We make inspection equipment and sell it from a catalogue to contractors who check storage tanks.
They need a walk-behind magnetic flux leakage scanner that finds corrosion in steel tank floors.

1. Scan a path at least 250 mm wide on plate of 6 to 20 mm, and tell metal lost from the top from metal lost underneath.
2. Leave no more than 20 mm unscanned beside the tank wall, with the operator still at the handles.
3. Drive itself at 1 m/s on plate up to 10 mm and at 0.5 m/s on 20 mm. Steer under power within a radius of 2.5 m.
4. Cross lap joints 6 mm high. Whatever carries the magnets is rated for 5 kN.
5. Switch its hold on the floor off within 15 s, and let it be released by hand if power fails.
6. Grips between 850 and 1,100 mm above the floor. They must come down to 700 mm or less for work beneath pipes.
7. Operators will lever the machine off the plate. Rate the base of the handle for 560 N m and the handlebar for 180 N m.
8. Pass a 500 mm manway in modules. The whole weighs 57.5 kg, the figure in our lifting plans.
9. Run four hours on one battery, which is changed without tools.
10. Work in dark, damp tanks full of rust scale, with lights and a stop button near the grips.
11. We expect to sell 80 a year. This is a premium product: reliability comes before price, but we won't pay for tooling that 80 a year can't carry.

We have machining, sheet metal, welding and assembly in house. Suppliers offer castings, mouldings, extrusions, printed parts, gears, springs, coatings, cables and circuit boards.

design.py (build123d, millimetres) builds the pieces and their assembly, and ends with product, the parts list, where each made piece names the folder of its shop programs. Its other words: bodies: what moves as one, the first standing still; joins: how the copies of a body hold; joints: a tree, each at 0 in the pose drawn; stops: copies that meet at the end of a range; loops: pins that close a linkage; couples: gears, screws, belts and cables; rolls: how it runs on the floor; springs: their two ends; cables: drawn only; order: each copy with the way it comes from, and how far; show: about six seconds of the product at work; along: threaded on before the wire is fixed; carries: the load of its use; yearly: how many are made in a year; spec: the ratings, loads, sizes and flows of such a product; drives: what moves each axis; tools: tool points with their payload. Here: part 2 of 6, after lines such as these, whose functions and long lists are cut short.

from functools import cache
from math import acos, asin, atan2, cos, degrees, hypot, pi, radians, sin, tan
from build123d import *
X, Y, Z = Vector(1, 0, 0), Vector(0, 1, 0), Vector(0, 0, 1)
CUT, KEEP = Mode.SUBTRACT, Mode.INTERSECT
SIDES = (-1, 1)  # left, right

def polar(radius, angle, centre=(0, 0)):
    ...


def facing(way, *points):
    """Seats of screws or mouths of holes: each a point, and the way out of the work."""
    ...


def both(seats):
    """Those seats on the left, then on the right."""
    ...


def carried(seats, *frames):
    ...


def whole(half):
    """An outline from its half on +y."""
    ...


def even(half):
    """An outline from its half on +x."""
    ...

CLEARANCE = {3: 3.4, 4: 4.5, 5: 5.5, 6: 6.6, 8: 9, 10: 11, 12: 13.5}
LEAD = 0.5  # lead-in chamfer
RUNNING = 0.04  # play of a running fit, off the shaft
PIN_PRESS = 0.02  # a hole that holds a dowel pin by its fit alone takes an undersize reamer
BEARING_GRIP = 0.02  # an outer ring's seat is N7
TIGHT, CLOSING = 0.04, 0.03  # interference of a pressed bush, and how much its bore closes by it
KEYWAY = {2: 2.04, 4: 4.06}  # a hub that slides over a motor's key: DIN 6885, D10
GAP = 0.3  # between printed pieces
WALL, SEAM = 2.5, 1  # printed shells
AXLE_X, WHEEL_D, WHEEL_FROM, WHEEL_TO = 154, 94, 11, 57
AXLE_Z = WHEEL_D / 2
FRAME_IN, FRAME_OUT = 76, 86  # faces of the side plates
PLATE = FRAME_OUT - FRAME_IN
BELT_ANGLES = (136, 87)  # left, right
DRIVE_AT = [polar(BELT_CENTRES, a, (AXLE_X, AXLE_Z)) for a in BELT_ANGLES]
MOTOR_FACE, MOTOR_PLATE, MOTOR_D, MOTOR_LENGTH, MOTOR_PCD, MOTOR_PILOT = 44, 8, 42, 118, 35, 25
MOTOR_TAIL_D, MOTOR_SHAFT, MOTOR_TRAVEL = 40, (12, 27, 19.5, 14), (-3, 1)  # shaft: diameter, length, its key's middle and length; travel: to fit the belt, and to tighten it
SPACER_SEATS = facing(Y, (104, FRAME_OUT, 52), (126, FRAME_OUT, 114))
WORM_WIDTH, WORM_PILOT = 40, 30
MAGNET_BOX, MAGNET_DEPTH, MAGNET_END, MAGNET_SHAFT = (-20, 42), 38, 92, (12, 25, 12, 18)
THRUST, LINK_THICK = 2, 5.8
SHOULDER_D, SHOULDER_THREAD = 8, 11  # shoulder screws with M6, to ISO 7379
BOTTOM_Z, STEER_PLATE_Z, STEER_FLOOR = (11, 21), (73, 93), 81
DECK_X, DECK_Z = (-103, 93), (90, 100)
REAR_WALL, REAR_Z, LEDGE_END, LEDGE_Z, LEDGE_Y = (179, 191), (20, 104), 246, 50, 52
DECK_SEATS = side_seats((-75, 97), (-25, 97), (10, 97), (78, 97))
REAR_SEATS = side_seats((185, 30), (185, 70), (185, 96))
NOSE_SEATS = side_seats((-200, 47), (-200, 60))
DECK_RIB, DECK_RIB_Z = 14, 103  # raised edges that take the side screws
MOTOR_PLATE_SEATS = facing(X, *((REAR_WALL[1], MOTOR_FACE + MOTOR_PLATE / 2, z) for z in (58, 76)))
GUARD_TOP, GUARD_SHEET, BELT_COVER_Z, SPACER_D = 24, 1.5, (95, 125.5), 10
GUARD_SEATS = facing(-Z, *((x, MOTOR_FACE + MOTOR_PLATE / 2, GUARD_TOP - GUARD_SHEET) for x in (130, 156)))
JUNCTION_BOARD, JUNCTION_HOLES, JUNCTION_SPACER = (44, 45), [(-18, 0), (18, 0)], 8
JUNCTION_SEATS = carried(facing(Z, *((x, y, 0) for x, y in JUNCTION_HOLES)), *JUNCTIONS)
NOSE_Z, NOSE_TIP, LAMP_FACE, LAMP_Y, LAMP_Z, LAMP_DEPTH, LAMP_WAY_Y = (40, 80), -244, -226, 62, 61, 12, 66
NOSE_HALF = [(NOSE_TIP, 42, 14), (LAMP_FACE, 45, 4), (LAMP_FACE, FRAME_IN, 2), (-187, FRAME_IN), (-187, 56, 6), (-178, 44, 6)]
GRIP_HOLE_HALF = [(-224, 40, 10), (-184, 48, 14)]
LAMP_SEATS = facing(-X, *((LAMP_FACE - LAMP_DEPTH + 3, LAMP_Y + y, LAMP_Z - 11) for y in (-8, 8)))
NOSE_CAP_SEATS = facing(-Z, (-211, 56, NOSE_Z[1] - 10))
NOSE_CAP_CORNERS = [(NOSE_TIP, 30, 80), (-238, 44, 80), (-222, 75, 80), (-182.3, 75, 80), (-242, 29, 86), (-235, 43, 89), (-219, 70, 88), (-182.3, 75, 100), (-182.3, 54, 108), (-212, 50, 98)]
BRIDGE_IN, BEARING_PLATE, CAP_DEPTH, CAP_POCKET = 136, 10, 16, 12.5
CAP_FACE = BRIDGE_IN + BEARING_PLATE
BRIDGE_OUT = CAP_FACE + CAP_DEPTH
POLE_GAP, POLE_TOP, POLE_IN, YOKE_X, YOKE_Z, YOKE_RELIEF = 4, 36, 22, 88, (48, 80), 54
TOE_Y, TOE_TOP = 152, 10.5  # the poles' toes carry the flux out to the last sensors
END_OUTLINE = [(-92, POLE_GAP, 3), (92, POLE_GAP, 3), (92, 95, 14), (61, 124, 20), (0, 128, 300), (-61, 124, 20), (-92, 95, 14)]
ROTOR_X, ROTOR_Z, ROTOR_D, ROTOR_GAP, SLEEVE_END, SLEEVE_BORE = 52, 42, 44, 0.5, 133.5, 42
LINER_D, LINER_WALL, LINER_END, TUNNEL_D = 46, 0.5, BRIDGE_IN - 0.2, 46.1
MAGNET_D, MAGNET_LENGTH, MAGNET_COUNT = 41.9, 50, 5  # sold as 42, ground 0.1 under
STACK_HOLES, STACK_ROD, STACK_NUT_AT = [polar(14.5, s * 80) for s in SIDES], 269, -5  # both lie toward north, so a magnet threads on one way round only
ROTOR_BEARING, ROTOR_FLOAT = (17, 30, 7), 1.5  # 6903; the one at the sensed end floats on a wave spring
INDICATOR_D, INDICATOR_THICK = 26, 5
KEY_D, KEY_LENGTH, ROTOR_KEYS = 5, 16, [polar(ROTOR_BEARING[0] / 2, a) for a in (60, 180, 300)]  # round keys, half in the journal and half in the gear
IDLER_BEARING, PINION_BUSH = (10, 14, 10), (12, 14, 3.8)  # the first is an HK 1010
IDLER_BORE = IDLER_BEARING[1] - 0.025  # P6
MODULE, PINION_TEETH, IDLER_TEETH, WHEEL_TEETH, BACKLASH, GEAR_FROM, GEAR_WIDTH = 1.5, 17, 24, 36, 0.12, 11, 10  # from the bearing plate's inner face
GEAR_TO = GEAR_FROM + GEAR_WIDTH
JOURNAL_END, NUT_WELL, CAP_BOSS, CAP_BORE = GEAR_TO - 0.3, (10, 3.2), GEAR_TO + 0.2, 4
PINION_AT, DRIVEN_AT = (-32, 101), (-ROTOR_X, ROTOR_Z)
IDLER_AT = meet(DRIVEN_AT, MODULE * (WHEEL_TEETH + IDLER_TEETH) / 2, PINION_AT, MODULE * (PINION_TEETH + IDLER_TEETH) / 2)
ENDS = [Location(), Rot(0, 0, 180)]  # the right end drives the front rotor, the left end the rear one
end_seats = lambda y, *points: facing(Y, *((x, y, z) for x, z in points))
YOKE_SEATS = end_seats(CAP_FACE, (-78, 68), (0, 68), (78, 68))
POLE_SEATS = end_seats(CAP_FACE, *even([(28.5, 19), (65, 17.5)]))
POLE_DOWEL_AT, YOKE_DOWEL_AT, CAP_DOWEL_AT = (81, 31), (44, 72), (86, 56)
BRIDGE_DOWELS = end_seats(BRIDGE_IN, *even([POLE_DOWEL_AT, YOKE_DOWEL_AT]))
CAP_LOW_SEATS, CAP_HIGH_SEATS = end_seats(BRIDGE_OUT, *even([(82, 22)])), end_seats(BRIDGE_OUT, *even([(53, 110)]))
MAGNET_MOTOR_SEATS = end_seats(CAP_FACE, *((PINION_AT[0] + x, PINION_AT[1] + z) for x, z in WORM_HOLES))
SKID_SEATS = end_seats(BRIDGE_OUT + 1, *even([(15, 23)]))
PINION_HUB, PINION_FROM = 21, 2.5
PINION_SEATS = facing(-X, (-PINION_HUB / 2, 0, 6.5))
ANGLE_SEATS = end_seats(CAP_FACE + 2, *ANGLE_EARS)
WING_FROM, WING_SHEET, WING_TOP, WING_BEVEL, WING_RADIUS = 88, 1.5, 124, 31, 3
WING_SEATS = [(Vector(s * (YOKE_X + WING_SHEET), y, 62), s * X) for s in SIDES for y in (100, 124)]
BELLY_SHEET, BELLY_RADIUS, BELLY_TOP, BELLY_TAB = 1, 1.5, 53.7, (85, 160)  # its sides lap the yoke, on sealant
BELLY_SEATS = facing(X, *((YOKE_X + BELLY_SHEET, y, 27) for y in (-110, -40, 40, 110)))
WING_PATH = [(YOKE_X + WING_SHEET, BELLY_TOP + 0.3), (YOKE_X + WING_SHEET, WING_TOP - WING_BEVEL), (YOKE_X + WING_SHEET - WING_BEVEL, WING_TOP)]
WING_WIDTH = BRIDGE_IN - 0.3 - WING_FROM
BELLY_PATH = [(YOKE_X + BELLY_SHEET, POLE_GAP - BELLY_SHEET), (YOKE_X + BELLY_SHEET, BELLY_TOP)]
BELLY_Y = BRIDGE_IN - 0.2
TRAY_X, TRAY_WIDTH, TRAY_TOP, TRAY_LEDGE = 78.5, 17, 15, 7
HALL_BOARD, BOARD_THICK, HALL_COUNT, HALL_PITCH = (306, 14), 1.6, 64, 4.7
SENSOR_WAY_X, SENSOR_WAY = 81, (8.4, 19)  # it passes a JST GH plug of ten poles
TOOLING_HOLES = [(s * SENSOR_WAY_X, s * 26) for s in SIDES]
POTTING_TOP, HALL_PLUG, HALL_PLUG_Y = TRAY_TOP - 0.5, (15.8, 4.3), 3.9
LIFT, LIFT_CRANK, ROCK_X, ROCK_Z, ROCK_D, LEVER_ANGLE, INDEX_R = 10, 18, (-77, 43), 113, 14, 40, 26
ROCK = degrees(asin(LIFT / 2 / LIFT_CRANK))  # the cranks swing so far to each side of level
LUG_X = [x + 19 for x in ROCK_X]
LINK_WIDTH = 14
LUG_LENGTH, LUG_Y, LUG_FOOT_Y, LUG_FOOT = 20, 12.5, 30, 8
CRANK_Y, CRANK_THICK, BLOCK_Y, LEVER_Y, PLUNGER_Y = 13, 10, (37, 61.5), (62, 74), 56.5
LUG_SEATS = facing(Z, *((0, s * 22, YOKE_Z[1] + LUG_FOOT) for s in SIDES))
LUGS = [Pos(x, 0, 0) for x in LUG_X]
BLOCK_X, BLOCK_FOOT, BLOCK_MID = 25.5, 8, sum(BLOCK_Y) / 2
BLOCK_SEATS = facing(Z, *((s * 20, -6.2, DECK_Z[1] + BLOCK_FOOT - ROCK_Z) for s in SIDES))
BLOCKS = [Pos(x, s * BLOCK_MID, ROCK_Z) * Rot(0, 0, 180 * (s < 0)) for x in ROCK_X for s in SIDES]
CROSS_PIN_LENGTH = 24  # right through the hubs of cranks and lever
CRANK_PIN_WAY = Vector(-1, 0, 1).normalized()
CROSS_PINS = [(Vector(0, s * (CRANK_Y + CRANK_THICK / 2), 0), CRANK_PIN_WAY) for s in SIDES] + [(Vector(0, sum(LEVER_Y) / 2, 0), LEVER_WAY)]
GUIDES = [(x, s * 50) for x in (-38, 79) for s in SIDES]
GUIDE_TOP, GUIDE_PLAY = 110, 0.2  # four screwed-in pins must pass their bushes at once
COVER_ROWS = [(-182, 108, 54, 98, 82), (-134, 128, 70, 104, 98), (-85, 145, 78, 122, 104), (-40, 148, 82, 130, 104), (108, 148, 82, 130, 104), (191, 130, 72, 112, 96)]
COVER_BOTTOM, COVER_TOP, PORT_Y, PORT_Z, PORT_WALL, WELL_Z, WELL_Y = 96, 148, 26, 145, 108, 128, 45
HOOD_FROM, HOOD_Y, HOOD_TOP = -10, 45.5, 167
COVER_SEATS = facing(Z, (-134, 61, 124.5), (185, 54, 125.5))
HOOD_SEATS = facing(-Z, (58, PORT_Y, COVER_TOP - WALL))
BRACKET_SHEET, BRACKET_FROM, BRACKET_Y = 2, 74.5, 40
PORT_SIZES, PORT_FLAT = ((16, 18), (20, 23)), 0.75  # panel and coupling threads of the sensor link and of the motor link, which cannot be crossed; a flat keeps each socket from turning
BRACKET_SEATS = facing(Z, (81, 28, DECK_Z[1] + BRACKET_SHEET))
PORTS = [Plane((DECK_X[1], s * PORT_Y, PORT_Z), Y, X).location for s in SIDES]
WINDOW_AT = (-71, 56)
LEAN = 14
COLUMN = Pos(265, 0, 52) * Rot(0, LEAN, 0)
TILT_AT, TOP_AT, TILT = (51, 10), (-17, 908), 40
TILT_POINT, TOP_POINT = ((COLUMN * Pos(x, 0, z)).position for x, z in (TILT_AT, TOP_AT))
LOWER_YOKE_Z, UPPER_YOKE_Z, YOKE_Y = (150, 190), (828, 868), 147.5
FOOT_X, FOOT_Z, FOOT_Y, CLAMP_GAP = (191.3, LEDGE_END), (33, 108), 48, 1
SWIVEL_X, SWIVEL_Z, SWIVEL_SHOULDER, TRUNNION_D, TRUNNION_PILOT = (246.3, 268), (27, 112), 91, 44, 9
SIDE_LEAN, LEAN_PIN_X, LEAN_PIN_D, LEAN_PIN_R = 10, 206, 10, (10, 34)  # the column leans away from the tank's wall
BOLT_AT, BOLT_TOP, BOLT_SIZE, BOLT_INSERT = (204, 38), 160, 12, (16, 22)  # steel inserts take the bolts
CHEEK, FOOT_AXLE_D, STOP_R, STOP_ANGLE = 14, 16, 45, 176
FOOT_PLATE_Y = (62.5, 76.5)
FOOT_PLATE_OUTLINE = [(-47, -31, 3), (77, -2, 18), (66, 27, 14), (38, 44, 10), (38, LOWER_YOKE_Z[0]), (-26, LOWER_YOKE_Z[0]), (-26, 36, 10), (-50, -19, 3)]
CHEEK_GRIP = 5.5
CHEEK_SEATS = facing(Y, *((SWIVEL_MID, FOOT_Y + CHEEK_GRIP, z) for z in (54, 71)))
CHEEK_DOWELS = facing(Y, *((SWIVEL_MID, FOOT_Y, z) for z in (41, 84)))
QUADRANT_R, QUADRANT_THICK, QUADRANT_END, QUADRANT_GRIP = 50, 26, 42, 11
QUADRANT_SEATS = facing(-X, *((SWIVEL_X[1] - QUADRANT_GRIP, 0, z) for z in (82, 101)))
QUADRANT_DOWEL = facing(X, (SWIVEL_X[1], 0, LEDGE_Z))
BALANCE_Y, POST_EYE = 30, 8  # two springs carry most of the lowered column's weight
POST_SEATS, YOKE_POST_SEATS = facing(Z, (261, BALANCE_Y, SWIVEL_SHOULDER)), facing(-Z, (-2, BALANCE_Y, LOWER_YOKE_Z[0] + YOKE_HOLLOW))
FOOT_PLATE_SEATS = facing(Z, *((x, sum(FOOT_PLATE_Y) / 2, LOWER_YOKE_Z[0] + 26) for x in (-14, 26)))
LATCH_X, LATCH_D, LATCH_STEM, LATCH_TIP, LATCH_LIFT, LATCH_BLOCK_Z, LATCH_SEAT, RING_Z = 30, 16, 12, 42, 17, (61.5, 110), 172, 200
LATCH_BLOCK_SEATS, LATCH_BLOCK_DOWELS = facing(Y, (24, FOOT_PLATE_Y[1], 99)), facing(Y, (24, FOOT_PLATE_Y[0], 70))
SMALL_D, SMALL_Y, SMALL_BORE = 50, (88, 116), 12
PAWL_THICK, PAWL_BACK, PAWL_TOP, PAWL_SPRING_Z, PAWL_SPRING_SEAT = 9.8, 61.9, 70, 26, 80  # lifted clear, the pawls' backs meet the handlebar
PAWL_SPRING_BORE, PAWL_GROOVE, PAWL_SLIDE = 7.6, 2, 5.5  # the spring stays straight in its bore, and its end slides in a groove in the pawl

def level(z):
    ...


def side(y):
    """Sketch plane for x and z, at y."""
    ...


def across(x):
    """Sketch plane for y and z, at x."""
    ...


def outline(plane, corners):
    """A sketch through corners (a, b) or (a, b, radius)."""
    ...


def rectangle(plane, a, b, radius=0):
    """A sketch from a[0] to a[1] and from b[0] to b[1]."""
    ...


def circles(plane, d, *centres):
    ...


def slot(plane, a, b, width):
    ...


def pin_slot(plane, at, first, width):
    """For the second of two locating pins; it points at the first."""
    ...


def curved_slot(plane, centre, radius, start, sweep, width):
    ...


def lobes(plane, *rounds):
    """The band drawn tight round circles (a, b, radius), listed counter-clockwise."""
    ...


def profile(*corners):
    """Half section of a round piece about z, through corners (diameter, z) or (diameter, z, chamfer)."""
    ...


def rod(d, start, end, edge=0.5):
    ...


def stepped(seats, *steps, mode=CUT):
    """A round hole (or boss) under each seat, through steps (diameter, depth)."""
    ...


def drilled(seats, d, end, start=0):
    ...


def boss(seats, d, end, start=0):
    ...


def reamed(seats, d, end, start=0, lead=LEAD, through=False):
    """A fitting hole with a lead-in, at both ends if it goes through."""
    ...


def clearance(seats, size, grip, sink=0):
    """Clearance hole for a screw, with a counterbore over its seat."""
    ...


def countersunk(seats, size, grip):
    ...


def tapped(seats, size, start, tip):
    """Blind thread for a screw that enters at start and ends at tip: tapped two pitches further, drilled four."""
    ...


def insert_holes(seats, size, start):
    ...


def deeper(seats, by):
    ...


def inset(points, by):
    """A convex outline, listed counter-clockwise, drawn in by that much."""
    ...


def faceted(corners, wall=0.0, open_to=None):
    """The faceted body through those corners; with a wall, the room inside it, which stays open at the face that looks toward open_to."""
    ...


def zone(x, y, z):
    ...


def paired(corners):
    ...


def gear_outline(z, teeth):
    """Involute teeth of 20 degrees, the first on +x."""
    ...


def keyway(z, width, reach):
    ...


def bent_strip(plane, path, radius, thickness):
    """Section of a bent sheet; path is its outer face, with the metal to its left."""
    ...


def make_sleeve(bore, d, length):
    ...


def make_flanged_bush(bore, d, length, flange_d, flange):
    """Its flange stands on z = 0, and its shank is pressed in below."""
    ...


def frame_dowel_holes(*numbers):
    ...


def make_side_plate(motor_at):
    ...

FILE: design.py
def make_right_side_plate():
    return make_side_plate(DRIVE_AT[1])


def make_left_side_plate():
    with BuildPart() as part:
        add(make_side_plate(DRIVE_AT[0]))
        mirror(about=Plane.XZ, mode=Mode.REPLACE)
    return part.part


def sensor_way(z, x):
    width, length = SENSOR_WAY
    return slot(level(z), (x, (width - length) / 2), (x, (length - width) / 2), width)


def make_deck():
    low, top = DECK_Z
    with BuildPart() as part:
        extrude(rectangle(level(low), DECK_X, (-FRAME_IN, FRAME_IN)), DECK_RIB_Z - low)
        extrude(rectangle(level(top), DECK_X, (DECK_RIB - FRAME_IN, FRAME_IN - DECK_RIB)), DECK_RIB_Z - top, mode=CUT)
        extrude(rectangle(level(top), (ROCK_X[1] - 23, ROCK_X[1] + 12), (0, FRAME_IN)), DECK_RIB_Z - top, mode=CUT)  # under the lever's hub
        for x in LUG_X:
            extrude(rectangle(level(low), (x - LUG_LENGTH / 2 - 1.5, x + LUG_LENGTH / 2 + 1.5), (-LUG_FOOT_Y - 2, LUG_FOOT_Y + 2), 3.5), top - low, mode=CUT)
        drilled(facing(Z, (0, 0, top)), 22, top - low)  # ways for the sensor cables
        extrude(sensor_way(low, SENSOR_WAY_X + 1), top - low, mode=CUT)
        extrude(slot(level(low), (-SENSOR_WAY_X - 11, 0), (-SENSOR_WAY_X, 0), 10), top - low, mode=CUT)
        reamed(facing(Z, *((x, y, top) for x, y in GUIDES)), 16, top - low)
        drilled(carried(BLOCK_SEATS, *BLOCKS), 5, BLOCK_FOOT + top - low, BLOCK_FOOT)
        drilled(both(BRACKET_SEATS), 4, BRACKET_SHEET + top - low, BRACKET_SHEET)
        drilled(JUNCTION_SEATS, 3, JUNCTION_SPACER + top - low, JUNCTION_SPACER)
        tapped(both(DECK_SEATS), 5, PLATE, 20)
        frame_dowel_holes(1)
    return part.part


def make_rear_attachment():
    """The swivel's trunnion lies in the ledge, and its end reaches into the wall."""
    (front, back), (low, top) = REAR_WALL, REAR_Z
    with BuildPart() as part:
        extrude(rectangle(across(front), (-FRAME_IN, FRAME_IN), REAR_Z), back - front)
        extrude(rectangle(across(back), (-LEDGE_Y, LEDGE_Y), (low, LEDGE_Z)), LEDGE_END - back)
        drilled(facing(X, (LEDGE_END, 0, LEDGE_Z)), TRUNNION_D, LEDGE_END - back + TRUNNION_PILOT)
        drilled(both(facing(Z, (*BOLT_AT, LEDGE_Z))), BOLT_INSERT[0] - 1, LEDGE_Z - low)
        tapped(both(REAR_SEATS), 6, PLATE, 20)
        countersunk(both(MOTOR_PLATE_SEATS), 4, back - front)
        tapped(both(COVER_SEATS[1:]), 4, COVER_SEATS[1][0].Z - top, 30)
        frame_dowel_holes(2, 3)
    return part.part


def make_drive_plate(own, notch_angle):
    """Its own motor slides in slots, and the other's tail passes a notch."""
    back, face, centre, other = REAR_WALL[0], side(MOTOR_FACE), DRIVE_AT[own], DRIVE_AT[1 - own]
    with BuildPart() as part:
        extrude(outline(face, [(93.5, GUARD_TOP, 6), (back, GUARD_TOP), (back, 122), (112, 122, 6), (93.5, 106, 6)]), MOTOR_PLATE, dir=Y)
        extrude(slot(face, other, polar(40, notch_angle, other), MOTOR_TAIL_D + 4), MOTOR_PLATE, dir=Y, mode=CUT)
        for at, width in [(centre, MOTOR_PILOT + 0.2), *((polar(MOTOR_PCD / 2, a, centre), CLEARANCE[4]) for a in range(45, 360, 90))]:
            extrude(slot(face, *(polar(by, BELT_ANGLES[own], at) for by in MOTOR_TRAVEL), width), MOTOR_PLATE, dir=Y, mode=CUT)
        extrude(circles(face, 22, (AXLE_X, AXLE_Z)), MOTOR_PLATE, dir=Y, mode=CUT)
        drilled(SPACER_SEATS, 5, FRAME_OUT - MOTOR_FACE)
        tapped(MOTOR_PLATE_SEATS, 4, REAR_WALL[1] - back, 20)
        tapped(GUARD_SEATS, 4, GUARD_SHEET, 8)
    return part.part


def make_motor_plate():
    return make_drive_plate(1, 160)


def make_left_motor_plate():
    with BuildPart() as part:
        add(make_drive_plate(0, 45))
        mirror(about=Plane.XZ, mode=Mode.REPLACE)
    return part.part


def make_belt_guard():
    """Shuts the drive bay from below, against fingers and floor scale."""
    with BuildPart() as part:
        extrude(rectangle(level(GUARD_TOP - GUARD_SHEET), (95, REAR_WALL[0] - 0.5), (0.5 - FRAME_IN, FRAME_IN - 0.5), 3), GUARD_SHEET)
        clearance(both(GUARD_SEATS), 4, GUARD_SHEET)
    return part.part


def make_belt_cover():
    """Shuts the belt's bay from above. It hangs on the upper spacer, between the deck and the rear wall."""
    front, back, face = DECK_X[1] + GAP, REAR_WALL[0] - GAP, side(MOTOR_FACE + MOTOR_PLATE + GAP)
    eye, width = (SPACER_SEATS[1][0].X, SPACER_SEATS[1][0].Z), FRAME_IN - MOTOR_FACE - MOTOR_PLATE - 2 * GAP
    with BuildPart() as part:
        extrude(bent_strip(face, [(back, BELT_COVER_Z[0]), (back, BELT_COVER_Z[1]), (110, BELT_COVER_Z[1]), (front, 108), (front, BELT_COVER_Z[0])], 2, WALL), width, dir=Y)
        extrude(slot(face, eye, (eye[0], BELT_COVER_Z[1] - SPACER_D / 2 - 4), SPACER_D + 6), width, dir=Y)
        extrude(circles(face, SPACER_D + GAP, eye), width, dir=Y, mode=CUT)
        extrude(slot(face, DRIVE_AT[1], polar(30, -90, DRIVE_AT[1]), MOTOR_TAIL_D + 1), width, dir=Y, mode=CUT)
    return part.part


def make_motor_spacer():
    return make_sleeve(CLEARANCE[5], SPACER_D, FRAME_IN - MOTOR_FACE - MOTOR_PLATE)


def make_nose():
    """The lifting handle, which also sinks the headlights' heat."""
    low, top = NOSE_Z
    with BuildPart() as part:
        extrude(outline(level(low), whole(NOSE_HALF)), top - low)
        extrude(outline(level(low), whole(GRIP_HOLE_HALF)), top - low, mode=CUT)
        for s in SIDES:
            extrude(rectangle(level(top - 13), (LAMP_FACE, -180), (s * LAMP_WAY_Y - 3.5, s * LAMP_WAY_Y + 3.5)), 13, mode=CUT)
        tapped(both(NOSE_SEATS), 5, PLATE, 20)
        tapped(both(LAMP_SEATS), 3, LAMP_DEPTH - 3, 14)
        clearance(both(NOSE_CAP_SEATS), 4, 10, top - 10 - low)
    return part.part


def make_nose_cap():
    with BuildPart() as part:
        add(faceted(paired(NOSE_CAP_CORNERS)))
        extrude(outline(level(NOSE_Z[1]), whole([GRIP_HOLE_HALF[0], (-174, 50)])), 40, mode=CUT)
        for s in SIDES:  # ways for the headlights' cables
            extrude(outline(side(s * LAMP_WAY_Y - 3), [(-212, NOSE_Z[1]), (-182, NOSE_Z[1]), (-182, 100), (-196, 93)]), 6, dir=Y, mode=CUT)
        insert_holes(both(NOSE_CAP_SEATS), 4, 10)
    return part.part


def cover_body(wall):
    sections = []
    for k, (x, top, flat, shoulder, half) in enumerate(COVER_ROWS):
        slope = 1.1 if k < 3 else 1
        corners = [(half, COVER_BOTTOM - 20), (half, shoulder), (flat, top)]
        sections.append(outline(across(x + wall * ((k == 0) - (k == len(COVER_ROWS) - 1))), inset(even(corners), wall * slope)))
    return Solid.make_loft([s.face().outer_wire() for s in sections], ruled=True)


def make_head_cover():
    back = COVER_ROWS[-1][0]
    with BuildPart() as room:
        add(cover_body(WALL))
        extrude(rectangle(level(WELL_Z - WALL), (PORT_WALL, back), (-WELL_Y - WALL, WELL_Y + WALL)), 40, mode=CUT)
        for (seat, way), foot in zip(COVER_SEATS, (STEER_PLATE_Z[1], REAR_Z[1])):
            drilled(both([(seat, way)]), 11, seat.Z - foot, -20)  # what the room leaves out is a boss
    with BuildPart() as part:
        add(cover_body(0))
        add(room.part, mode=CUT)
        split(bisect_by=level(COVER_BOTTOM), keep=Keep.TOP)
        boss(both(COVER_SEATS[:1]), 11, COVER_SEATS[0][0].Z - STEER_PLATE_Z[1], COVER_SEATS[0][0].Z - COVER_BOTTOM)
        extrude(rectangle(level(WELL_Z), (PORT_WALL, back), (-WELL_Y, WELL_Y)), 40, mode=CUT)  # well for the plugs
        extrude(rectangle(level(WELL_Z), (70, PORT_WALL), (-WELL_Y + 3, WELL_Y - 3)), 40, mode=CUT)
        for s in SIDES:
            extrude(outline(side(s * (FRAME_OUT + 1)), even([(96, 90), (96, 107), (63, WING_TOP + LIFT + 2)])), 30, dir=s * Y, mode=CUT)  # the wings rise in these
            extrude(rectangle(across(-186), (s * LAMP_WAY_Y - 3, s * LAMP_WAY_Y + 3), (90, 100)), 9, mode=CUT)
            extrude(rectangle(across(back - 10), (s * (FRAME_IN - 0.5), s * (FRAME_OUT + 0.5)), (90, 108)), 12, mode=CUT)
        extrude(rectangle(across(REAR_WALL[0] - 1), (-FRAME_IN, FRAME_IN), (90, REAR_Z[1])), 14, mode=CUT)
        extrude(rectangle(level(WELL_Z), (34, 104), (HOOD_Y + 0.5, LEVER_Y[1] + 1.5), 4), 30, mode=CUT)  # slot of the height lever
        extrude(rectangle(level(WELL_Z), (WINDOW_AT[0] - 17, WINDOW_AT[0] + 17), (WINDOW_AT[1] - 10, WINDOW_AT[1] + 10), 5), 30, mode=CUT)
        extrude(rectangle(level(COVER_TOP - SEAM), (WINDOW_AT[0], 40), (WINDOW_AT[1] + 2, WINDOW_AT[1] + 2 + SEAM)), 2, mode=CUT)  # seam from the window to the slot
        clearance(both(COVER_SEATS), 4, 32, 12)
        clearance(both(HOOD_SEATS), 3, WALL)
    return part.part


def make_window():
    """Smoked pane over the front rock shaft."""
    with BuildPart() as part:
        add(cover_body(0))
        add(cover_body(WALL), mode=CUT)
        extrude(rectangle(level(WELL_Z), (WINDOW_AT[0] - 16.9, WINDOW_AT[0] + 16.9), (WINDOW_AT[1] - 9.9, WINDOW_AT[1] + 9.9), 4.9), 30, mode=KEEP)
    return part.part


def hump_corners(s):
    return [(x, s * y, z) for x, y, z in [(HOOD_FROM, 8, COVER_TOP), (HOOD_FROM, 41, COVER_TOP), (HOOD_FROM + 6, 3, COVER_TOP), (HOOD_FROM + 6, HOOD_Y, COVER_TOP), (PORT_WALL, 3, COVER_TOP), (PORT_WALL, HOOD_Y, COVER_TOP),
                                          (HOOD_FROM + 3, 10, COVER_TOP + 3.5), (HOOD_FROM + 3, 40, COVER_TOP + 3.5), (PORT_WALL, 13, HOOD_TOP), (PORT_WALL, 39, HOOD_TOP), (PORT_WALL, 7, HOOD_TOP - 7), (PORT_WALL, HOOD_Y, HOOD_TOP - 7)]]


def make_port_hood():
    with BuildPart() as part:
        extrude(rectangle(level(COVER_TOP), (HOOD_FROM + 12, PORT_WALL), (-12, 12)), WALL)
        extrude(rectangle(across(PORT_WALL - WALL), (-WELL_Y + 3.3, WELL_Y - 3.3), (WELL_Z + GAP, COVER_TOP)), WALL)
        for s in SIDES:
            add(faceted(hump_corners(s)))
            add(faceted(hump_corners(s), WALL, -Z) & zone((66, 200), (-100, 100), (0, 200)), mode=CUT)
        for s, (_, coupling) in zip(SIDES, PORT_SIZES):
            drilled(facing(X, (PORT_WALL, s * PORT_Y, PORT_Z)), coupling + 7, WALL + 1)
        insert_holes(both(HOOD_SEATS), 3, WALL)
    return part.part


def port_hole(plane, thread):
    """A round hole with a flat on its +x side."""
    return circles(plane, thread + 0.2, (0, 0)) & rectangle(plane, (-thread, thread / 2 - PORT_FLAT + 0.1), (-thread, thread))


def make_port_bracket():
    top, face, half = DECK_Z[1], DECK_X[1], 14
    with BuildPart() as part:
        extrude(bent_strip(side(-BRACKET_Y), [(BRACKET_FROM, top), (face, top), (face, PORT_Z + half - 1)], BRACKET_SHEET, BRACKET_SHEET), 2 * BRACKET_Y, dir=Y)
        extrude(rectangle(across(face - 4), (half - PORT_Y, PORT_Y - half), (PORT_Z - half, PORT_Z + 30), 3), 5, mode=CUT)
        extrude(rectangle(level(top), (BRACKET_FROM - 10, SENSOR_WAY_X + 5.5), (-10, 10), 3), BRACKET_SHEET, mode=CUT)
        for port, (thread, _) in zip(PORTS, PORT_SIZES):
            extrude(port_hole(Plane(port), thread), BRACKET_SHEET, dir=-X, mode=CUT)
        clearance(both(BRACKET_SEATS), 4, BRACKET_SHEET)
    return part.part


# ================================================================ Magnet bridge


def rotor_tunnel(x):
    return circles(side(-BRIDGE_IN), TUNNEL_D, (x, ROTOR_Z))


def make_yoke():
    low, top = YOKE_Z
    with BuildPart() as part:
        extrude(rectangle(side(-BRIDGE_IN), (-YOKE_X, YOKE_X), YOKE_Z), 2 * BRIDGE_IN, dir=Y)
        extrude(rectangle(side(-BRIDGE_IN), (-POLE_IN, POLE_IN), (low, YOKE_RELIEF)), 2 * BRIDGE_IN, dir=Y, mode=CUT)
        for s in SIDES:
            extrude(rotor_tunnel(s * ROTOR_X), 2 * BRIDGE_IN, dir=Y, mode=CUT)
            extrude(sensor_way(low, s * SENSOR_WAY_X), top - low, mode=CUT)
        drilled(facing(Z, *((x, y, top) for x, y in TOOLING_HOLES)), 7, top - low)
        drilled(facing(Z, (0, 0, top)), 18, top - low)
        tapped(both(YOKE_SEATS), 6, BEARING_PLATE, 20)
        reamed(both([d for d in BRIDGE_DOWELS if d[0].Z > low]), 6, 10)
        tapped(both(WING_SEATS), 4, WING_SHEET, 8)
        tapped(carried(LUG_SEATS, *LUGS), 6, LUG_FOOT, 16)
        tapped(facing(Z, *((x, y, top) for x, y in GUIDES)), 8, 0, 10)
    return part.part


def make_pole():
    """The rear one; a groove in the rebate's roof splits the flux, so that little of it crosses the reluctance sensors."""
    rebate, roof = TRAY_X - TRAY_WIDTH / 2 - 0.2, TRAY_TOP + 0.2
    own = lambda seats: both([d for d in seats if d[0].X > 0 and d[0].Z < POLE_TOP])
    with BuildPart() as part:
        extrude(outline(side(-BRIDGE_IN), [(POLE_IN, POLE_GAP), (rebate, POLE_GAP), (rebate, roof + 2), (rebate + 5, roof + 2), (rebate + 5, roof), (YOKE_X, roof), (YOKE_X, POLE_TOP), (POLE_IN, POLE_TOP)]), 2 * BRIDGE_IN, dir=Y)
        extrude(rotor_tunnel(ROTOR_X), 2 * BRIDGE_IN, dir=Y, mode=CUT)
        extrude(rectangle(side(-TOE_Y), (POLE_IN, rebate), (POLE_GAP, TOE_TOP)), 2 * TOE_Y, dir=Y)
        extrude(rectangle(level(roof), (SENSOR_WAY_X - SENSOR_WAY[0] / 2, YOKE_X + 10), (-SENSOR_WAY[1] / 2, SENSOR_WAY[1] / 2), 4.2), POLE_TOP - roof, mode=CUT)  # the sensor board's plug stands in this
        tapped(own(POLE_SEATS), 5, BEARING_PLATE, 20)
        tapped(own(CAP_LOW_SEATS), 5, BRIDGE_OUT - BRIDGE_IN, 35)
        reamed(own(BRIDGE_DOWELS), 6, 10)
        tapped(BELLY_SEATS, 4, BELLY_SHEET, 8)
    return part.part


def floor_pocket(y):
    """Room for the sensor trays and the poles' toes."""
    roof, toe, inner, outer = TRAY_TOP + 0.2, TOE_TOP + 0.2, TRAY_X - TRAY_WIDTH / 2 - 0.2, TRAY_X + TRAY_WIDTH / 2 + 0.2
    return outline(side(y), even([(outer, -10), (outer, roof, 2.2), (inner, roof, 2.2), (inner, toe), (TRAY_WIDTH + 0.2, toe), (TRAY_WIDTH + 0.2, roof, 2.2)]))


def make_bearing_plate():
    """One dowel of the yoke locates it, and the other, in a slot, keeps it level."""
    _, outside, width = ROTOR_BEARING
    first_dowel = (-YOKE_DOWEL_AT[0], YOKE_DOWEL_AT[1])
    with BuildPart() as part:
        extrude(outline(side(BRIDGE_IN), END_OUTLINE), BEARING_PLATE, dir=Y)
        extrude(floor_pocket(BRIDGE_IN), BEARING_PLATE, dir=Y, mode=CUT)
        for x, seat, depth in ((-ROTOR_X, outside - BEARING_GRIP, width), (ROTOR_X, outside, width + ROTOR_FLOAT)):
            stepped(facing(-Y, (x, BRIDGE_IN, ROTOR_Z)), (seat + 1, 0), (seat, LEAD), (seat, depth), (26, depth), (26, BEARING_PLATE))
        reamed(facing(-Y, (PINION_AT[0], BRIDGE_IN, PINION_AT[1])), WORM_PILOT, BEARING_PLATE)
        drilled(end_seats(CAP_FACE, (68, 92)), 10, BEARING_PLATE)  # way for the angle sensor's cable
        reamed([(p, -w) for p, w in end_seats(BRIDGE_IN, IDLER_AT)], IDLER_BEARING[0], BEARING_PLATE, lead=0.3)
        reamed(facing(-Y, *((x, BRIDGE_IN, z) for x, z in [*even([POLE_DOWEL_AT]), first_dowel, CAP_DOWEL_AT])), 6, BEARING_PLATE, lead=0.3)
        extrude(pin_slot(side(BRIDGE_IN), YOKE_DOWEL_AT, first_dowel, 6 + RUNNING), BEARING_PLATE, dir=Y, mode=CUT)
        countersunk(YOKE_SEATS, 6, BEARING_PLATE)
        countersunk(POLE_SEATS, 5, BEARING_PLATE)
        countersunk(MAGNET_MOTOR_SEATS, 4, BEARING_PLATE)
        clearance(CAP_LOW_SEATS, 5, CAP_DEPTH + BEARING_PLATE)
        drilled(CAP_HIGH_SEATS, 5, CAP_DEPTH + BEARING_PLATE)
        drilled(ANGLE_SEATS, 3, 2 + BEARING_PLATE)
    return part.part

def make_end_cap():
    """Its gear chamber is shut all round, on sealant, and its floor bears the outer ends of pinion shaft and idler pin.
    That pin locates it, and a dowel in a slot keeps it level."""
    chamber = even([(23.5, 29, 3.2), (39.9, 12.7, 26), (64.1, 12.7, 26), (81.3, 29.9, 26), (81.3, 54.1, 26), (77, 66, 10), (77, 102, 5), (48, 104, 4), (46, 121, 5)])
    inward = lambda point: facing(-Y, (point[0], BRIDGE_IN + CAP_BOSS, point[1]))
    with BuildPart() as part:
        extrude(outline(side(CAP_FACE), END_OUTLINE), CAP_DEPTH, dir=Y)
        chamfer(part.faces().sort_by(Axis.Y)[-1].outer_wire().edges(), 2)
        extrude(outline(side(CAP_FACE), chamber), CAP_POCKET, dir=Y, mode=CUT)
        extrude(floor_pocket(CAP_FACE), CAP_POCKET, dir=Y, mode=CUT)
        for point, d in ((PINION_AT, PINION_BUSH[1]), (IDLER_AT, IDLER_BEARING[0])):
            boss(inward(point), d + 5, 2)
            reamed(inward(point), d, CAP_BORE, lead=0.3)
        extrude(pin_slot(side(CAP_FACE), CAP_DOWEL_AT, IDLER_AT, 6 + RUNNING), 8, dir=Y, mode=CUT)
        drilled(end_seats(BRIDGE_OUT, *even([(ROTOR_X, ROTOR_Z)])), INDICATOR_D + 0.5, CAP_DEPTH)
        countersunk(CAP_LOW_SEATS + CAP_HIGH_SEATS, 5, CAP_DEPTH)
        extrude(outline(side(BRIDGE_OUT - 1), even([(30, -10), (30, 14, 3.5), (19, 34, 6)])), 1, dir=Y, mode=CUT)  # seat of the wall skid
        tapped(SKID_SEATS, 3, 2, 8)
    return part.part


def make_pinion_bush():
    bore, d, length = PINION_BUSH
    return make_sleeve(bore + RUNNING + CLOSING, d + TIGHT, length)


def make_wall_skid():
    """Bright plate that marks the leakage head and slides along the tank's wall."""
    with BuildPart() as part:
        extrude(outline(side(BRIDGE_OUT - 1), even([(29.7, POLE_GAP + 2, 1), (29.7, 13.9, 3.5), (18.8, 33.7, 6)])), 2, dir=Y)
        countersunk(SKID_SEATS, 3, 2)
    return part.part


def make_thin_tube(d, bore, end):
    with BuildPart() as part:
        extrude(circles(level(-end), d, (0, 0)), 2 * end)
        drilled(facing(Z, (0, 0, end)), bore, 2 * end)
    return part.part


def make_rotor_sleeve():
    """It is shorter than the room between the journals, which seat on the magnets."""
    return make_thin_tube(ROTOR_D, SLEEVE_BORE, SLEEVE_END)


def make_tunnel_liner():
    """Shuts floor scale out of the rotor's gap, and guides the live rotor in."""
    return make_thin_tube(LINER_D, ROTOR_D + 2 * ROTOR_GAP, LINER_END)


def key_seats(z):
    return facing(Z, *((x, y, z) for x, y in ROTOR_KEYS))


def make_journal():
    """z = 0 is the bearing plate's inner face, and +x the magnets' north. Two rods clock the magnets and clamp them between the journals."""
    flange, plug, (d, _, width) = (-2, -0.8), MAGNET_COUNT * MAGNET_LENGTH / 2 - BRIDGE_IN, ROTOR_BEARING
    rods = facing(Z, *((x, y, STACK_NUT_AT) for x, y in STACK_HOLES))
    with BuildPart() as part:
        revolve(profile((0, plug), (MAGNET_D, plug, LEAD), (MAGNET_D, flange[0]), (ROTOR_D, flange[0]), (ROTOR_D, flange[1], 0.8), (20.5, flange[1]), (20.5, 0), (d, 0), (d, width - 0.5),
                        (d - RUNNING, width), (d - RUNNING, JOURNAL_END, 1), (0, JOURNAL_END)), Axis.Z)
        drilled(facing(Z, (0, 0, JOURNAL_END)), *NUT_WELL)
        tapped(facing(Z, (0, 0, JOURNAL_END)), 5, NUT_WELL[1], 20)
        drilled(key_seats(JOURNAL_END), KEY_D + RUNNING, KEY_LENGTH - INDICATOR_THICK)
        stepped(rods, (8, STACK_NUT_AT), (8, 0), (3.2, 0), (3.2, STACK_NUT_AT - plug))
    return part.part


def make_indicator():
    """Clamps the rotor's end, and shows the magnets' north by a groove."""
    with BuildPart() as part:
        revolve(rod(INDICATOR_D, 0, INDICATOR_THICK), Axis.Z)
        countersunk(facing(Z, (0, 0, INDICATOR_THICK)), 5, INDICATOR_THICK)
        extrude(slot(level(INDICATOR_THICK - 0.5), (7.5, 0), (INDICATOR_D / 2 + 2, 0), 2), 1, mode=CUT)
    return part.part


def make_release_dog():
    """The indicator of the driven end, which carries the gear's keys. With no power, a hex key backs its captive screw out;
    that draws the keys, and the rotor falls to its off position."""
    with BuildPart() as part:
        add(make_indicator())
        drilled(key_seats(INDICATOR_THICK), KEY_D - PIN_PRESS, INDICATOR_THICK)  # the keys are pressed in
    return part.part


def make_gear(teeth, bore, hub_d, start, end):
    with BuildPart() as part:
        extrude(gear_outline(GEAR_FROM, teeth), GEAR_WIDTH)
        extrude(circles(level(start), hub_d, (0, 0)), end - start)
        reamed(facing(Z, (0, 0, end)), bore, end - start, lead=0.3, through=True)
    return part.part


def make_rotor_gear():
    """At the rotor's 30 N m its keys bear 45 MPa, and the pinion's teeth 250."""
    with BuildPart() as part:
        add(make_gear(WHEEL_TEETH, ROTOR_BEARING[0], 21, ROTOR_BEARING[2], GEAR_TO))
        drilled(key_seats(GEAR_TO), KEY_D + RUNNING, GEAR_TO - ROTOR_BEARING[2])
    return part.part


def make_idler():
    """Its bore is ground small, since only the press holds the needle bearing's drawn cup."""
    return make_gear(IDLER_TEETH, IDLER_BORE, 20, BEARING_PLATE + 0.2, GEAR_TO)


def make_pinion():
    with BuildPart() as part:
        add(make_gear(PINION_TEETH, MAGNET_SHAFT[0], PINION_HUB, PINION_FROM, GEAR_TO))
        extrude(keyway(0, KEYWAY[4], 7.8), GEAR_TO, mode=CUT)
        drilled(PINION_SEATS, 4, PINION_HUB / 2)
    return part.part


def make_wing():
    with BuildPart() as part:
        extrude(bent_strip(side(WING_FROM), even(WING_PATH), WING_RADIUS, WING_SHEET), WING_WIDTH, dir=Y)
        clearance(WING_SEATS, 4, WING_SHEET)
    return part.part


def make_belly_plate():
    with BuildPart() as part:
        extrude(bent_strip(side(-BELLY_Y), [*((-x, z) for x, z in BELLY_PATH[::-1]), *BELLY_PATH], BELLY_RADIUS, BELLY_SHEET), 2 * BELLY_Y, dir=Y)
        extrude(rectangle(level(POLE_GAP - BELLY_SHEET), (-BELLY_TAB[0], BELLY_TAB[0]), (-BELLY_TAB[1], BELLY_TAB[1]), 3), BELLY_SHEET)
        clearance(carried(BELLY_SEATS, *ENDS), 4, BELLY_SHEET)
    return part.part


def make_tray(boards):
    """Holds its boards with the sensors downward, 1 above its underside."""
    half, end, (length, width) = boards * TRAY_WIDTH / 2, CAP_FACE + CAP_POCKET - 0.2, HALL_BOARD
    with BuildPart() as part:
        extrude(outline(side(-end), even([(half, POLE_GAP), (half, TRAY_TOP, 2.2)])), 2 * end, dir=Y)
        for k in range(boards):
            x = (k - (boards - 1) / 2) * TRAY_WIDTH
            extrude(rectangle(level(TRAY_LEDGE), (x - width / 2 - 0.1, x + width / 2 + 0.1), (-length / 2 - 0.2, length / 2 + 0.2)), TRAY_TOP, mode=CUT)
            extrude(rectangle(level(POLE_GAP + 1), (x - width / 2 + 1, x + width / 2 - 1), (-length / 2 + 1, length / 2 - 1)), TRAY_TOP, mode=CUT)
    return part.part


def make_potting():
    """Poured over a board once its lead is plugged in; it stays soft, so that it does not strain the sensors."""
    length, width = HALL_BOARD
    with BuildPart() as part:
        extrude(rectangle(level(BOARD_THICK), (-length / 2 - 0.2, length / 2 + 0.2), (-width / 2 - 0.1, width / 2 + 0.1)), POTTING_TOP - TRAY_LEDGE - BOARD_THICK)
        extrude(rectangle(level(0), (-HALL_PLUG[0] / 2, HALL_PLUG[0] / 2), (HALL_PLUG_Y - HALL_PLUG[1] / 2, HALL_PLUG_Y + HALL_PLUG[1] / 2)), POTTING_TOP, mode=CUT)
    return part.part


def make_leakage_tray():
    return make_tray(2)


def make_reluctance_tray():
    return make_tray(1)


# ================================================================ Bridge height


def make_lift_lug():
    low, pin = YOKE_Z[1], ROCK_Z - LIFT / 2
    with BuildPart() as part:
        extrude(outline(across(-LUG_LENGTH / 2), even([(LUG_FOOT_Y, low), (LUG_FOOT_Y, low + LUG_FOOT, 1), (LUG_Y, low + LUG_FOOT, 3.2), (LUG_Y, pin + 13, 2)])), LUG_LENGTH, dir=X)
        extrude(rectangle(side(-LUG_FOOT_Y), (-LUG_LENGTH / 2, 4), (pin - 4.04, pin + 4.04)), 2 * LUG_FOOT_Y, dir=Y, mode=CUT)
        clearance(LUG_SEATS, 6, LUG_FOOT)
    return part.part


def make_guide_pin():
    top = GUIDE_TOP - YOKE_Z[1]
    with BuildPart() as part:
        revolve(profile((0, -10), (8, -10, 1), (8, -2), (6.2, -2), (6.2, 0), (12 - GUIDE_PLAY, 0, 0.3), (12 - GUIDE_PLAY, top), (17, top), (17, top + 5, LEAD), (0, top + 5)), Axis.Z)
        extrude(rectangle(level(top + 2.5), (-1.1, 1.1), (-10, 10)), 3, mode=CUT)  # for the driver
    return part.part


def make_guide_bush():
    return make_flanged_bush(12, 16, DECK_Z[1] - DECK_Z[0] - 0.5, 19, GUIDE_TOP - DECK_Z[1])


def make_rock_shaft():
    with BuildPart() as part:
        revolve(rod(ROCK_D - RUNNING, -BLOCK_Y[1], LEVER_Y[1]).rotate(Axis.X, -90), Axis.Y)
        drilled(CROSS_PINS, 5, ROCK_D, -ROCK_D)
    return part.part


def make_lift_crank():
    """One arm lifts the lug, the other takes the link."""
    with BuildPart() as part:
        extrude(lobes(side(-CRANK_THICK / 2), (0, 0, 11.5), (LIFT_CRANK, 0, 7.5), (0, LIFT_CRANK, 7.5)), CRANK_THICK, dir=Y)
        reamed(facing(Y, (0, CRANK_THICK / 2, 0)), ROCK_D, CRANK_THICK, lead=0.3, through=True)
        reamed(facing(Y, (LIFT_CRANK, CRANK_THICK / 2, 0)), 8, CRANK_THICK, lead=0.3, through=True)
        drilled(facing(Y, (0, CRANK_THICK / 2, LIFT_CRANK)), 6, CRANK_THICK)
        drilled([(Vector(), CRANK_PIN_WAY)], 5, 20, -20)
    return part.part


def make_lift_link():
    length = ROCK_X[1] - ROCK_X[0]
    with BuildPart() as part:
        extrude(slot(level(0), (0, 0), (length, 0), LINK_WIDTH), LINK_THICK)
        reamed(facing(Z, (0, 0, LINK_THICK), (length, 0, LINK_THICK)), SHOULDER_D, LINK_THICK, lead=0.3)
    return part.part


def make_shaft_spacer():
    return make_sleeve(ROCK_D + 0.2, 19, BLOCK_Y[0] - CRANK_Y - CRANK_THICK - 0.3)


def make_block(indexed):
    """Bearing block about its rock shaft, with y = 0 in its middle."""
    base, width, body = DECK_Z[1] - ROCK_Z, BLOCK_Y[1] - BLOCK_Y[0], 11.5
    face, foot = side(-width / 2), base + BLOCK_FOOT
    with BuildPart() as part:
        if indexed:
            extrude(outline(face, [(-BLOCK_X, base), (BLOCK_X, base), (BLOCK_X, 30), (8, 34), (-body, 10, 5), (-body, foot, 3.2), (-BLOCK_X, foot, 1)]), width, dir=Y)
            extrude(rectangle(face, (-40, 40), (0, 40)) - circles(face, 2 * INDEX_R, (0, 0)), width, dir=Y, mode=CUT)
            extrude(outline(face, [(body, foot, 3.2), (40, foot), (40, 40), (body, 40)]), width / 2 - 0.5, dir=Y, mode=CUT)  # room for the screw
            for angle in (LEVER_ANGLE, LEVER_ANGLE + 2 * ROCK):
                x, z = polar(INDEX_R, angle)
                drilled([(Vector(x, PLUNGER_Y - BLOCK_MID, z), Vector(x, 0, z).normalized())], 6.5, 8, -1)  # wide enough to take the pin with the bridge on its stops
        else:
            extrude(outline(face, even([(BLOCK_X, base), (BLOCK_X, foot, 1), (body, foot, 3.2), (body, body, 11)])), width, dir=Y)
        reamed(facing(Y, (0, width / 2, 0)), ROCK_D, width, through=True)
        clearance(BLOCK_SEATS, 5, BLOCK_FOOT)
    return part.part


def make_shaft_block():
    return make_block(False)


def make_index_block():
    return make_block(True)


def make_height_lever():
    """Along x from its shaft; its head reaches over the index block and takes the plunger."""
    (inner, outer), hub = LEVER_Y, CROSS_PIN_LENGTH / 2
    with BuildPart() as part:
        extrude(outline(side(inner), [(-11, -hub, 11.5), (INDEX_R + 14, -10, 2), (INDEX_R + 14, 10, 2), (-11, hub, 11.5)]), outer - inner, dir=Y)
        extrude(rectangle(side(PLUNGER_Y - 9), (INDEX_R + 1, INDEX_R + 14), (-10, 10), 2), inner - PLUNGER_Y + 9, dir=Y)
        reamed(facing(Y, (0, outer, 0)), ROCK_D, outer - inner, lead=0.3, through=True)
        drilled(facing(X, (INDEX_R + 14, PLUNGER_Y, 0)), 12, 13)
        drilled(facing(Z, (0, (inner + outer) / 2, hub)), 5, CROSS_PIN_LENGTH)
    return part.part


# ================================================================ Foot

PIVOT = (TILT_POINT.X, TILT_POINT.Z)
LEAN_SLOT = [(LEAN_PIN_X, s * round((LEAN_PIN_R[1] - 1) * sin(radians(SIDE_LEAN)) - 0.15, 2)) for s in SIDES]


def make_foot_block():
    """The brass bolts draw it down on the swivel's trunnion; its slot takes the pin that ends the side lean."""
    (front, back), low, top = FOOT_X, LEDGE_Z + CLAMP_GAP, FOOT_Z[1]
    with BuildPart() as part:
        extrude(rectangle(across(front), (-LEDGE_Y, LEDGE_Y), (low, top)), back - front)
        extrude(circles(across(front), TRUNNION_D, (0, LEDGE_Z)), back - front, mode=CUT)
        extrude(rectangle(across(back), (5 - LEDGE_Y, LEDGE_Y - 5), (top - 30, top - 5), 6.5), -28, mode=CUT)
        extrude(slot(level(low), *LEAN_SLOT, LEAN_PIN_D + 0.2), LEDGE_Z + LEAN_PIN_R[1] + 2 - low, mode=CUT)
        clearance(both(facing(Z, (*BOLT_AT, top))), BOLT_SIZE, top - low)
    return part.part


def make_swivel():
    """The 560 N m of a pull that levers the head off the floor are 67 MPa in its trunnion, and 6.7 kN on each bolt."""
    (front, back), (low, top), tip = SWIVEL_X, SWIVEL_Z, FOOT_X[0] - TRUNNION_PILOT
    with BuildPart() as part:
        extrude(outline(across(front), even([(FOOT_Y, low, 2), (FOOT_Y, SWIVEL_SHOULDER), (QUADRANT_THICK / 2, SWIVEL_SHOULDER, 8.5), (QUADRANT_THICK / 2, top, 2)])), back - front)
        extrude(circles(across(tip), TRUNNION_D - RUNNING, (0, LEDGE_Z)), front - tip)
        chamfer(part.faces().sort_by(Axis.X)[0].edges(), 1)
        reamed(facing(Z, (LEAN_PIN_X, 0, LEDGE_Z + TRUNNION_D / 2)), LEAN_PIN_D, TRUNNION_D / 2 - LEAN_PIN_R[0] + 1, lead=0.3)
        clearance(QUADRANT_SEATS, 10, QUADRANT_GRIP, back - front - QUADRANT_GRIP)
        reamed(QUADRANT_DOWEL, 10, 11)
        tapped(both(CHEEK_SEATS), 8, CHEEK_GRIP, 20)
        reamed(both(CHEEK_DOWELS), 8, 11)
        tapped(both(POST_SEATS), 8, 0, 6)
    return part.part


def make_brass_bolt():
    """z = 0 is the foot block's top."""
    top, grip = BOLT_TOP - FOOT_Z[1], FOOT_Z[1] - LEDGE_Z
    with BuildPart() as part:
        revolve(profile((0, -grip - 20), (BOLT_SIZE, -grip - 20, 1), (BOLT_SIZE, 0), (19, 0), (19, top - 20), (21, top - 20, 0.5), (21, top, 2), (0, top)), Axis.Z)
        drilled(facing(Y, (0, 10.5, top - 10)), 6.2, 21)  # for a tommy bar
    return part.part


def make_right_cheek():
    x, z = PIVOT
    face = side(FOOT_Y)
    with BuildPart() as part:
        extrude(outline(face, [(SWIVEL_X[0], FOOT_Z[0], 2), (x + 17, FOOT_Z[0], 16), (x + 17, z + 20, 16), (x - 32, z + 52, 10), (SWIVEL_X[0], FOOT_Z[1], 2)]), CHEEK, dir=Y)
        reamed(facing(Y, (x, FOOT_Y + CHEEK, z)), FOOT_AXLE_D, CHEEK)
        extrude(curved_slot(side(FOOT_Y + CHEEK), PIVOT, STOP_R, STOP_ANGLE - TILT, TILT, 10.1), 9, dir=-Y, mode=CUT)  # the stop pin's way
        clearance(CHEEK_SEATS, 8, CHEEK_GRIP, CHEEK - CHEEK_GRIP)
        reamed([(p, -w) for p, w in CHEEK_DOWELS[:1]], 8, CHEEK)
        first, second = ((p.X, p.Z) for p, _ in CHEEK_DOWELS)
        extrude(pin_slot(face, second, first, 8 + RUNNING), CHEEK, dir=Y, mode=CUT)
    return part.part


def make_left_cheek():
    with BuildPart() as part:
        add(make_right_cheek())
        mirror(about=Plane.XZ, mode=Mode.REPLACE)
    return part.part


def make_quadrant():
    """The latch pin drops into round holes, on whose walls it bears 90 MPa. The foot axle passes with room, and lies in the cheeks alone."""
    (x, z), front = PIVOT, SWIVEL_X[1]
    face, out = side(-QUADRANT_THICK / 2), LATCH_X - TILT_AT[0]
    with BuildPart() as part:
        extrude(circles(face, 2 * QUADRANT_R, PIVOT) & outline(face, [(x - 40, z), (x, z), polar(60, QUADRANT_END, PIVOT), (x, z + 80), (x - 40, z + 60)]), QUADRANT_THICK, dir=Y)
        extrude(outline(face, [(front, z - 15), (x + 15, z - 15, 15), polar(QUADRANT_R, QUADRANT_END, PIVOT), (front + 22, z + 30), (front + 22, SWIVEL_Z[1] - 3, 2), (front, SWIVEL_Z[1] - 3)]), QUADRANT_THICK, dir=Y)
        fillet(part.edges().filter_by(Axis.Y).sort_by_distance((front + 22, 0, z + 42))[0], 4.2)
        for angle in (LEAN, LEAN + TILT):
            a, b = polar(QUADRANT_R, 90 - angle, polar(out, -angle, PIVOT))
            drilled([(Vector(a, 0, b), Vector(sin(radians(angle)), 0, cos(radians(angle))))], LATCH_D, QUADRANT_R - LATCH_TIP + TILT_AT[1] + 2)
        drilled(facing(Y, (x, QUADRANT_THICK / 2, z)), FOOT_AXLE_D + 0.5, QUADRANT_THICK)
        drilled(facing(Y, (front + 25, QUADRANT_THICK / 2, z + 7)), 22, QUADRANT_THICK)
        tapped(QUADRANT_SEATS, 10, QUADRANT_GRIP, 25)
        reamed([(p, -w) for p, w in QUADRANT_DOWEL], 10, 11)
        drilled(facing(-Z, (x, 0, z - 15)), 6, 15)
    return part.part


def make_foot_axle():
    inner, outer = SMALL_Y
    half = [(FOOT_AXLE_D - RUNNING, inner, 0.3), (SMALL_BORE - RUNNING, inner), (SMALL_BORE - RUNNING, outer - 0.5, LEAD), (0, outer - 0.5)]
    with BuildPart() as part:
        revolve(profile(*half, *((c[0], -c[1], *c[2:]) for c in reversed(half))), Axis.Z)
        tapped([(Vector(0, 0, s * (outer - 0.5)), s * Z) for s in SIDES], 6, 0, 10)
    return part.part


def make_foot_bush():
    return make_flanged_bush(FOOT_AXLE_D, 20, FOOT_PLATE_Y[1] - FOOT_PLATE_Y[0] - 0.5, 26, SMALL_Y[0] - FOOT_PLATE_Y[1] - 0.3)


STOP_AT = polar(STOP_R, STOP_ANGLE + LEAN, TILT_AT)


def make_right_foot_plate():
    inner, outer = FOOT_PLATE_Y
    with BuildPart() as part:
        extrude(outline(side(inner), FOOT_PLATE_OUTLINE), outer - inner, dir=Y)
        reamed(facing(Y, (TILT_AT[0], outer, TILT_AT[1])), 20, outer - inner)
        reamed(facing(-Y, (STOP_AT[0], inner, STOP_AT[1])), 10, 10)
        reamed([(p, -w) for p, w in LATCH_BLOCK_DOWELS], 10, 11)
        extrude(rectangle(side(inner), (-19, 11), (42, 124), 6.5), 10, dir=Y, mode=CUT)
        countersunk(LATCH_BLOCK_SEATS, 8, outer - inner)
        tapped(FOOT_PLATE_SEATS, 8, 26, 40)
    return part.part


def make_left_foot_plate():
    with BuildPart() as part:
        add(make_right_foot_plate())
        mirror(about=Plane.XZ, mode=Mode.REPLACE)
    return part.part


def make_latch_block():
    low, top = LATCH_BLOCK_Z
    with BuildPart() as part:
        extrude(rectangle(level(low), (14, LATCH_X + 13), (-FOOT_PLATE_Y[0], FOOT_PLATE_Y[0])), top - low)
        reamed(facing(Z, (LATCH_X, 0, top)), LATCH_D, top - low, through=True)
        tapped(both(LATCH_BLOCK_SEATS), 8, FOOT_PLATE_Y[1] - FOOT_PLATE_Y[0], 30)
        reamed(both(LATCH_BLOCK_DOWELS), 10, 12)
    return part.part


LATCH_COLLAR = LATCH_BLOCK_Z[1] + 5


def make_latch_pin():
    """Hardened. It takes the 560 N m of a pull that levers the head off the floor: 13.7 kN, at 470 MPa."""
    d, seat, stop, top = LATCH_D - RUNNING, LATCH_BLOCK_Z[1], LATCH_SEAT - LATCH_LIFT, RING_Z + 9
    with BuildPart() as part:
        revolve(profile((0, LATCH_TIP), (d, LATCH_TIP, 1.5), (d, seat), (20, seat), (20, LATCH_COLLAR), (13.4, LATCH_COLLAR), (13.4, stop), (LATCH_STEM, stop), (LATCH_STEM, top, LEAD), (0, top)), Axis.Z)
        drilled(facing(X, (LATCH_STEM / 2, 0, RING_Z)), 6, LATCH_STEM)
    return part.part


def make_coil(outer, wire, length):
    with BuildPart() as part:
        extrude(circles(level(0), outer, (0, 0)), length)
        drilled(facing(Z, (0, 0, length)), outer - 2 * wire, length)
    return part.part


LATCH_SPRING = dict(wire=1.2, outer=16.5, active_coils=9, free_length=80, fitted_length=LATCH_SEAT - LATCH_COLLAR)
PAWL_SPRING = dict(wire=1.1, outer=7, active_coils=10, free_length=24.6, fitted_length=round(PAWL_SPRING_SEAT - PAWL_BACK + PAWL_GROOVE, 1))  # 10 N at the release bar
BALANCE_ENDS = [(low, high) for (low, _), (high, _) in zip(deeper(both(POST_SEATS), -POST_EYE), carried(deeper(both(YOKE_POST_SEATS), -POST_EYE), COLUMN))]
BALANCE_SPRING = dict(wire=4, outer=28, active_coils=21, free_length=126, fitted_length=round((BALANCE_ENDS[0][1] - BALANCE_ENDS[0][0]).length, 1))  # the pair holds 75 of the lowered column's 92 N m


def make_latch_spring():
    return make_coil(LATCH_SPRING["outer"], LATCH_SPRING["wire"], LATCH_SPRING["fitted_length"])


def make_balance_spring():
    return make_coil(BALANCE_SPRING["outer"], BALANCE_SPRING["wire"], BALANCE_SPRING["fitted_length"])


def make_pawl_spring():
    return make_coil(PAWL_SPRING["outer"], PAWL_SPRING["wire"], PAWL_SPRING["fitted_length"])


# ================================================================ Column frame


def yoke_outline(z, front, back, front_y, back_y):
    return outline(level(z), whole([(back, back_y, 10), (23, 104, 10), (23, YOKE_Y, 18), (-23, YOKE_Y, 18), (-23, 108, 10), (front, front_y, 6)]))
